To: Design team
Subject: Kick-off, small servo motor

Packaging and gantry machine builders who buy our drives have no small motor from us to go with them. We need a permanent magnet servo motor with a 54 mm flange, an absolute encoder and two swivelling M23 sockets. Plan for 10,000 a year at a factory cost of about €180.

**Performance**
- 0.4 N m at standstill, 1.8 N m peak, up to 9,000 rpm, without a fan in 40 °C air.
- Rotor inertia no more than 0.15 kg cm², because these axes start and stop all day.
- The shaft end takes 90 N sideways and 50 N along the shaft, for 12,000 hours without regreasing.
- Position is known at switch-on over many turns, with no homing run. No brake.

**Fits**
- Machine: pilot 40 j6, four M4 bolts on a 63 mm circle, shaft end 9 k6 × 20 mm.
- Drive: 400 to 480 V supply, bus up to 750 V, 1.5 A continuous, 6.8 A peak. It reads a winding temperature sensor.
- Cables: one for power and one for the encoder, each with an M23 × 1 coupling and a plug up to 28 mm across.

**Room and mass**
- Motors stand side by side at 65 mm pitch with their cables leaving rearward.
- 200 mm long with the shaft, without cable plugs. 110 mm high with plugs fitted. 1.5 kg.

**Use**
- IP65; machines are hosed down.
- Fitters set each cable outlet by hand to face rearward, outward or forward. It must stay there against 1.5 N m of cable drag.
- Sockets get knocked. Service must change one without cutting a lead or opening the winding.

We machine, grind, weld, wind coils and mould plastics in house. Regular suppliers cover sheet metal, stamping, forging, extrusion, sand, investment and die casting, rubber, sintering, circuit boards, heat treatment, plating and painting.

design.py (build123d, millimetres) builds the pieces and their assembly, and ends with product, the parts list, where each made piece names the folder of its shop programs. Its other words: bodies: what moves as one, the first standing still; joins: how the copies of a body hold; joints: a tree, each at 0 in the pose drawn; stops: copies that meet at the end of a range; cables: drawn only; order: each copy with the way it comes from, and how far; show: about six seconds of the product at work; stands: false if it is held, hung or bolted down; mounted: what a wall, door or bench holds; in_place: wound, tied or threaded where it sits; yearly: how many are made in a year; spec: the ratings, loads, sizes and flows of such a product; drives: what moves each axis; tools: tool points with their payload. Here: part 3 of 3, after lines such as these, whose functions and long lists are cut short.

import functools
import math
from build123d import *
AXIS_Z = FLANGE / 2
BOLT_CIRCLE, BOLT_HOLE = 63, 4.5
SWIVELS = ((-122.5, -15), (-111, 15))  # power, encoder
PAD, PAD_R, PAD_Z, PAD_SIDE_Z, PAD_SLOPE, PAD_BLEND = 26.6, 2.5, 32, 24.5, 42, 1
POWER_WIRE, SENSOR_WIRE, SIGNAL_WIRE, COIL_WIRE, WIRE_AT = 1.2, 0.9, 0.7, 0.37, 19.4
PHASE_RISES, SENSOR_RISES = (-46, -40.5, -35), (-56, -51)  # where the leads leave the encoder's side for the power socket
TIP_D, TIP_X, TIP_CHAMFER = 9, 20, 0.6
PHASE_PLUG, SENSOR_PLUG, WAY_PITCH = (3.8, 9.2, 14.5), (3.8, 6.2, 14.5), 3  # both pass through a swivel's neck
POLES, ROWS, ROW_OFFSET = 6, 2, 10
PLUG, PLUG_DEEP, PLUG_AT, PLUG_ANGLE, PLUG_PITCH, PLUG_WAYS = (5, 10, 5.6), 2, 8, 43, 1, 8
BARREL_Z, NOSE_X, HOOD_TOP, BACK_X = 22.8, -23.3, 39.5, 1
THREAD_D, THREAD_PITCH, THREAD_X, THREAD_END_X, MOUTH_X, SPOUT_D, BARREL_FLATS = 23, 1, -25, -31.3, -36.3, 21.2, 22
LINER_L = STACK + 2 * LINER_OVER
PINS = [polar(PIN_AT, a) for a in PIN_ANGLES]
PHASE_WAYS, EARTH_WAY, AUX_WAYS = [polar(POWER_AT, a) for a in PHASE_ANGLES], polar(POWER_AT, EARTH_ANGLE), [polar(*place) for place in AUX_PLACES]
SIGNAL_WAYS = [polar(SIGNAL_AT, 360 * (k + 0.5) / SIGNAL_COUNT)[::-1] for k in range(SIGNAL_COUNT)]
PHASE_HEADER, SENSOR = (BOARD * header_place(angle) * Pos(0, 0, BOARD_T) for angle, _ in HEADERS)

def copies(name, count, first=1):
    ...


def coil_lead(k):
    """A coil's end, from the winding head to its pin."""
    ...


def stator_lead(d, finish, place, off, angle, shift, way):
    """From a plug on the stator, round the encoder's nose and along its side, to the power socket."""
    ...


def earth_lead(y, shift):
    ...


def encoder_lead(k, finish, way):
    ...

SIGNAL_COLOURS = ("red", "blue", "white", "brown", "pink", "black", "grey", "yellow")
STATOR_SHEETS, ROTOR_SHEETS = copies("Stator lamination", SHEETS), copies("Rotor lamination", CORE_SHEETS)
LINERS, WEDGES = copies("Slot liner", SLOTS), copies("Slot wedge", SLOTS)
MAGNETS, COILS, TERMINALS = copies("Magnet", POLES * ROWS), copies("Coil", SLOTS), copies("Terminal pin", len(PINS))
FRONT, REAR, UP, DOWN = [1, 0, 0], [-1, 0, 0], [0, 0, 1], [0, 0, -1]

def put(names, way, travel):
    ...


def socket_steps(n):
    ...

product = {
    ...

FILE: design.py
    # Supply, all from the drive in its cabinet, which also takes the torque away on a stop:
    # - U, V, W: inverter on a bus of up to 750 V, 1.5 A at standstill and 6.8 A peak; 2 mm contacts, 0.25 mm2 leads,
    #   phase plug and header (8.5 A), winding board, coils
    # - earth: leading contact; its spring bonds barrel and hood, and its green and yellow lead ends in a lug on bare metal in the
    #   rear housing. Spigots, screw seats and the sealed-in tolerance rings, all masked from the paint, bond the rest
    # - temperature: 2 mA from the drive's sensor input, two small contacts of the power socket, sensor plug, KTY84 in the winding head
    # - encoder: 7 to 12 V, 60 mA; supply, sine, cosine and data pairs on eight contacts of the encoder socket, keyed plug
    # - no brake is fitted: its two contacts, the shield contact and two encoder contacts stay free
    # Each lead is 15 mm longer than drawn: the spare lies in the pocket under its pad, and takes the swivel's twist
    "cables": [
        *[coil_lead(k) for k in range(len(PINS))],
        *[stator_lead(POWER_WIRE, f"{colour} plastic", PHASE_HEADER, WAY_PITCH * (k - 1), PHASE_RISES[k], shift, PHASE_WAYS[k]) for k, (colour, shift) in enumerate((("brown", 0), ("black", 1.5), ("grey", 0)))],
        *[stator_lead(SENSOR_WIRE, f"{colour} plastic", SENSOR, WAY_PITCH * (k - 0.5), SENSOR_RISES[k], k + 1, AUX_WAYS[k]) for k, colour in enumerate(("red", "blue"))],
        earth_lead(-10, -2),
        *[encoder_lead(k, f"{colour} plastic", way) for k, (colour, way) in enumerate(zip(SIGNAL_COLOURS, sorted(SIGNAL_WAYS[1 : PLUG_WAYS + 1])))],
    ],
    # Stator and sockets are each finished and tested aside; no lead hangs on the stator. A hood is wired on the bench, and
    # its plugs and lug drop through the swivel's neck as it goes on. Barrel, hood and rear housing come off without a cut lead.
    # The stacks go on sheet by sheet here, but are bonded first and fitted whole
    "order": [
        {"put": ["Main housing-1"]},
        {"group": "stator", "steps": [
            {"put": [STATOR_SHEETS[0]]},
            *[put(sheet, REAR, 5) for sheet in STATOR_SHEETS[1:]],
            put(LINERS, REAR, LINER_L + 5),
            put("End insulator-1", FRONT, 10),
            put("End insulator-2", REAR, 10),
            put(TERMINALS, REAR, 10),
            {"put": COILS, "in_place": "wound"},  # each end is wrapped on its pin and dip-soldered, which strips the enamel
            put(WEDGES, REAR, LINER_L + 10),
            {"group": "board", "steps": [{"put": ["Winding board-1"]}, put("Phase header-1", REAR, 10)]},
            put("@board", REAR, 10),
            put("Temperature sensor-1", REAR, 15),
            put("Head sleeve-1", REAR, 20),  # then the stator is impregnated, with both headers capped
        ]},
        put("@stator", REAR, 70),  # the jig clocks it by its headers
        put(["Front bearing inner ring-1", "Front bearing outer ring-1"], FRONT, 25),
        put("Bore circlip-1", FRONT, 20),
        {"group": "rotor", "steps": [
            {"put": ["Shaft-1"]},
            *[put(sheet, REAR, 75) for sheet in ROTOR_SHEETS],
            put(MAGNETS[:POLES], FRONT, 60),
            put(MAGNETS[POLES:], REAR, 60),
            {"put": ["Bandage-1"], "in_place": "wound"},
            put(["Rear bearing inner ring-1", "Rear bearing outer ring-1"], REAR, 20),
        ]},
        # The shaft's end, in a guide sleeve, is in the front bearing before the magnets reach the stack, and the press holds
        # its tail on a centre; a tube backs the bearing's inner ring
        put("@rotor", REAR, 115),
        put("Shaft circlip-1", FRONT, 35),
        put("Shaft seal-1", FRONT, 30),
        {"group": "rear", "steps": [{"put": ["Rear housing-1"]}, put("Wave washer-1", FRONT, 20), put("Housing O-ring-1", FRONT, 10)]},
        put("@rear", REAR, 25),
        put(copies("Housing screw", 4), REAR, 65),
        {"group": "earth contact", "steps": [{"put": ["Earth contact-1"]}, put("Earth spring-1", FRONT, 10)]},
        *socket_steps(1),
        *socket_steps(2),
        put(["Phase plug-1", "Sensor plug-1"], REAR, 60),
        {"group": "encoder", "steps": [{"put": ["Encoder body-1", "Encoder shaft-1"]}, put("Torque arm-1", REAR, 10), put(copies("Torque arm screw", 2), REAR, 10)]},
        put("@encoder", REAR, 55),
        put(copies("Torque arm screw", 2, 3), REAR, 20),
        put("Earth lug-1", REAR, 15),
        put("Lock washer-1", REAR, 15),
        put("Earth screw-1", REAR, 20),
        put("Encoder plug-1", REAR, 15),
        {"group": "cover", "steps": [{"put": ["Encoder cover-1"]}, put("Housing O-ring-2", FRONT, 10)]},
        put("@cover", REAR, 15),
        put(copies("Cover screw", 4), REAR, 20),
        put("Warning label-1", [0, -1, 0], 10),
        put("Rating plate-1", [0, 1, 0], 10),
    ],
    "show": [
        {"move": {"power swivel": 90, "encoder swivel": -130}, "seconds": 1.2},
        {"move": {"shaft": 1080}, "seconds": 2, "steady": True},
        {"move": {"shaft": 900}, "seconds": 0.7},
        {"move": {"shaft": 0}, "seconds": 1.3},
        {"move": {"power swivel": 0, "encoder swivel": 0}, "seconds": 1.2},
    ],
    "stands": False,
    "mounted": ["Main housing-1"],
    "spec": {
        "size": [TIP_X - MOUTH_X - SWIVELS[0][0], None, AXIS_Z + PAD_Z + HOOD_TOP],
        "grams": 1300,
        "volts": 400,
        "ip": 65,
        "mates": [["Main housing-1", f"PCD {BOLT_CIRCLE}"], *[[name, f"M{THREAD_D}x{THREAD_PITCH}"] for name in copies("Barrel", 2)]],
        "loads": [{"on": "Shaft-1", "newtons": 50, "way": REAR, "at": [TIP_X, 0, AXIS_Z]}, {"on": "Shaft-1", "newtons": 90, "way": DOWN, "at": [TIP_X, 0, AXIS_Z]}, {"joint": "shaft", "newton_metres": 1.8}],
    },
}
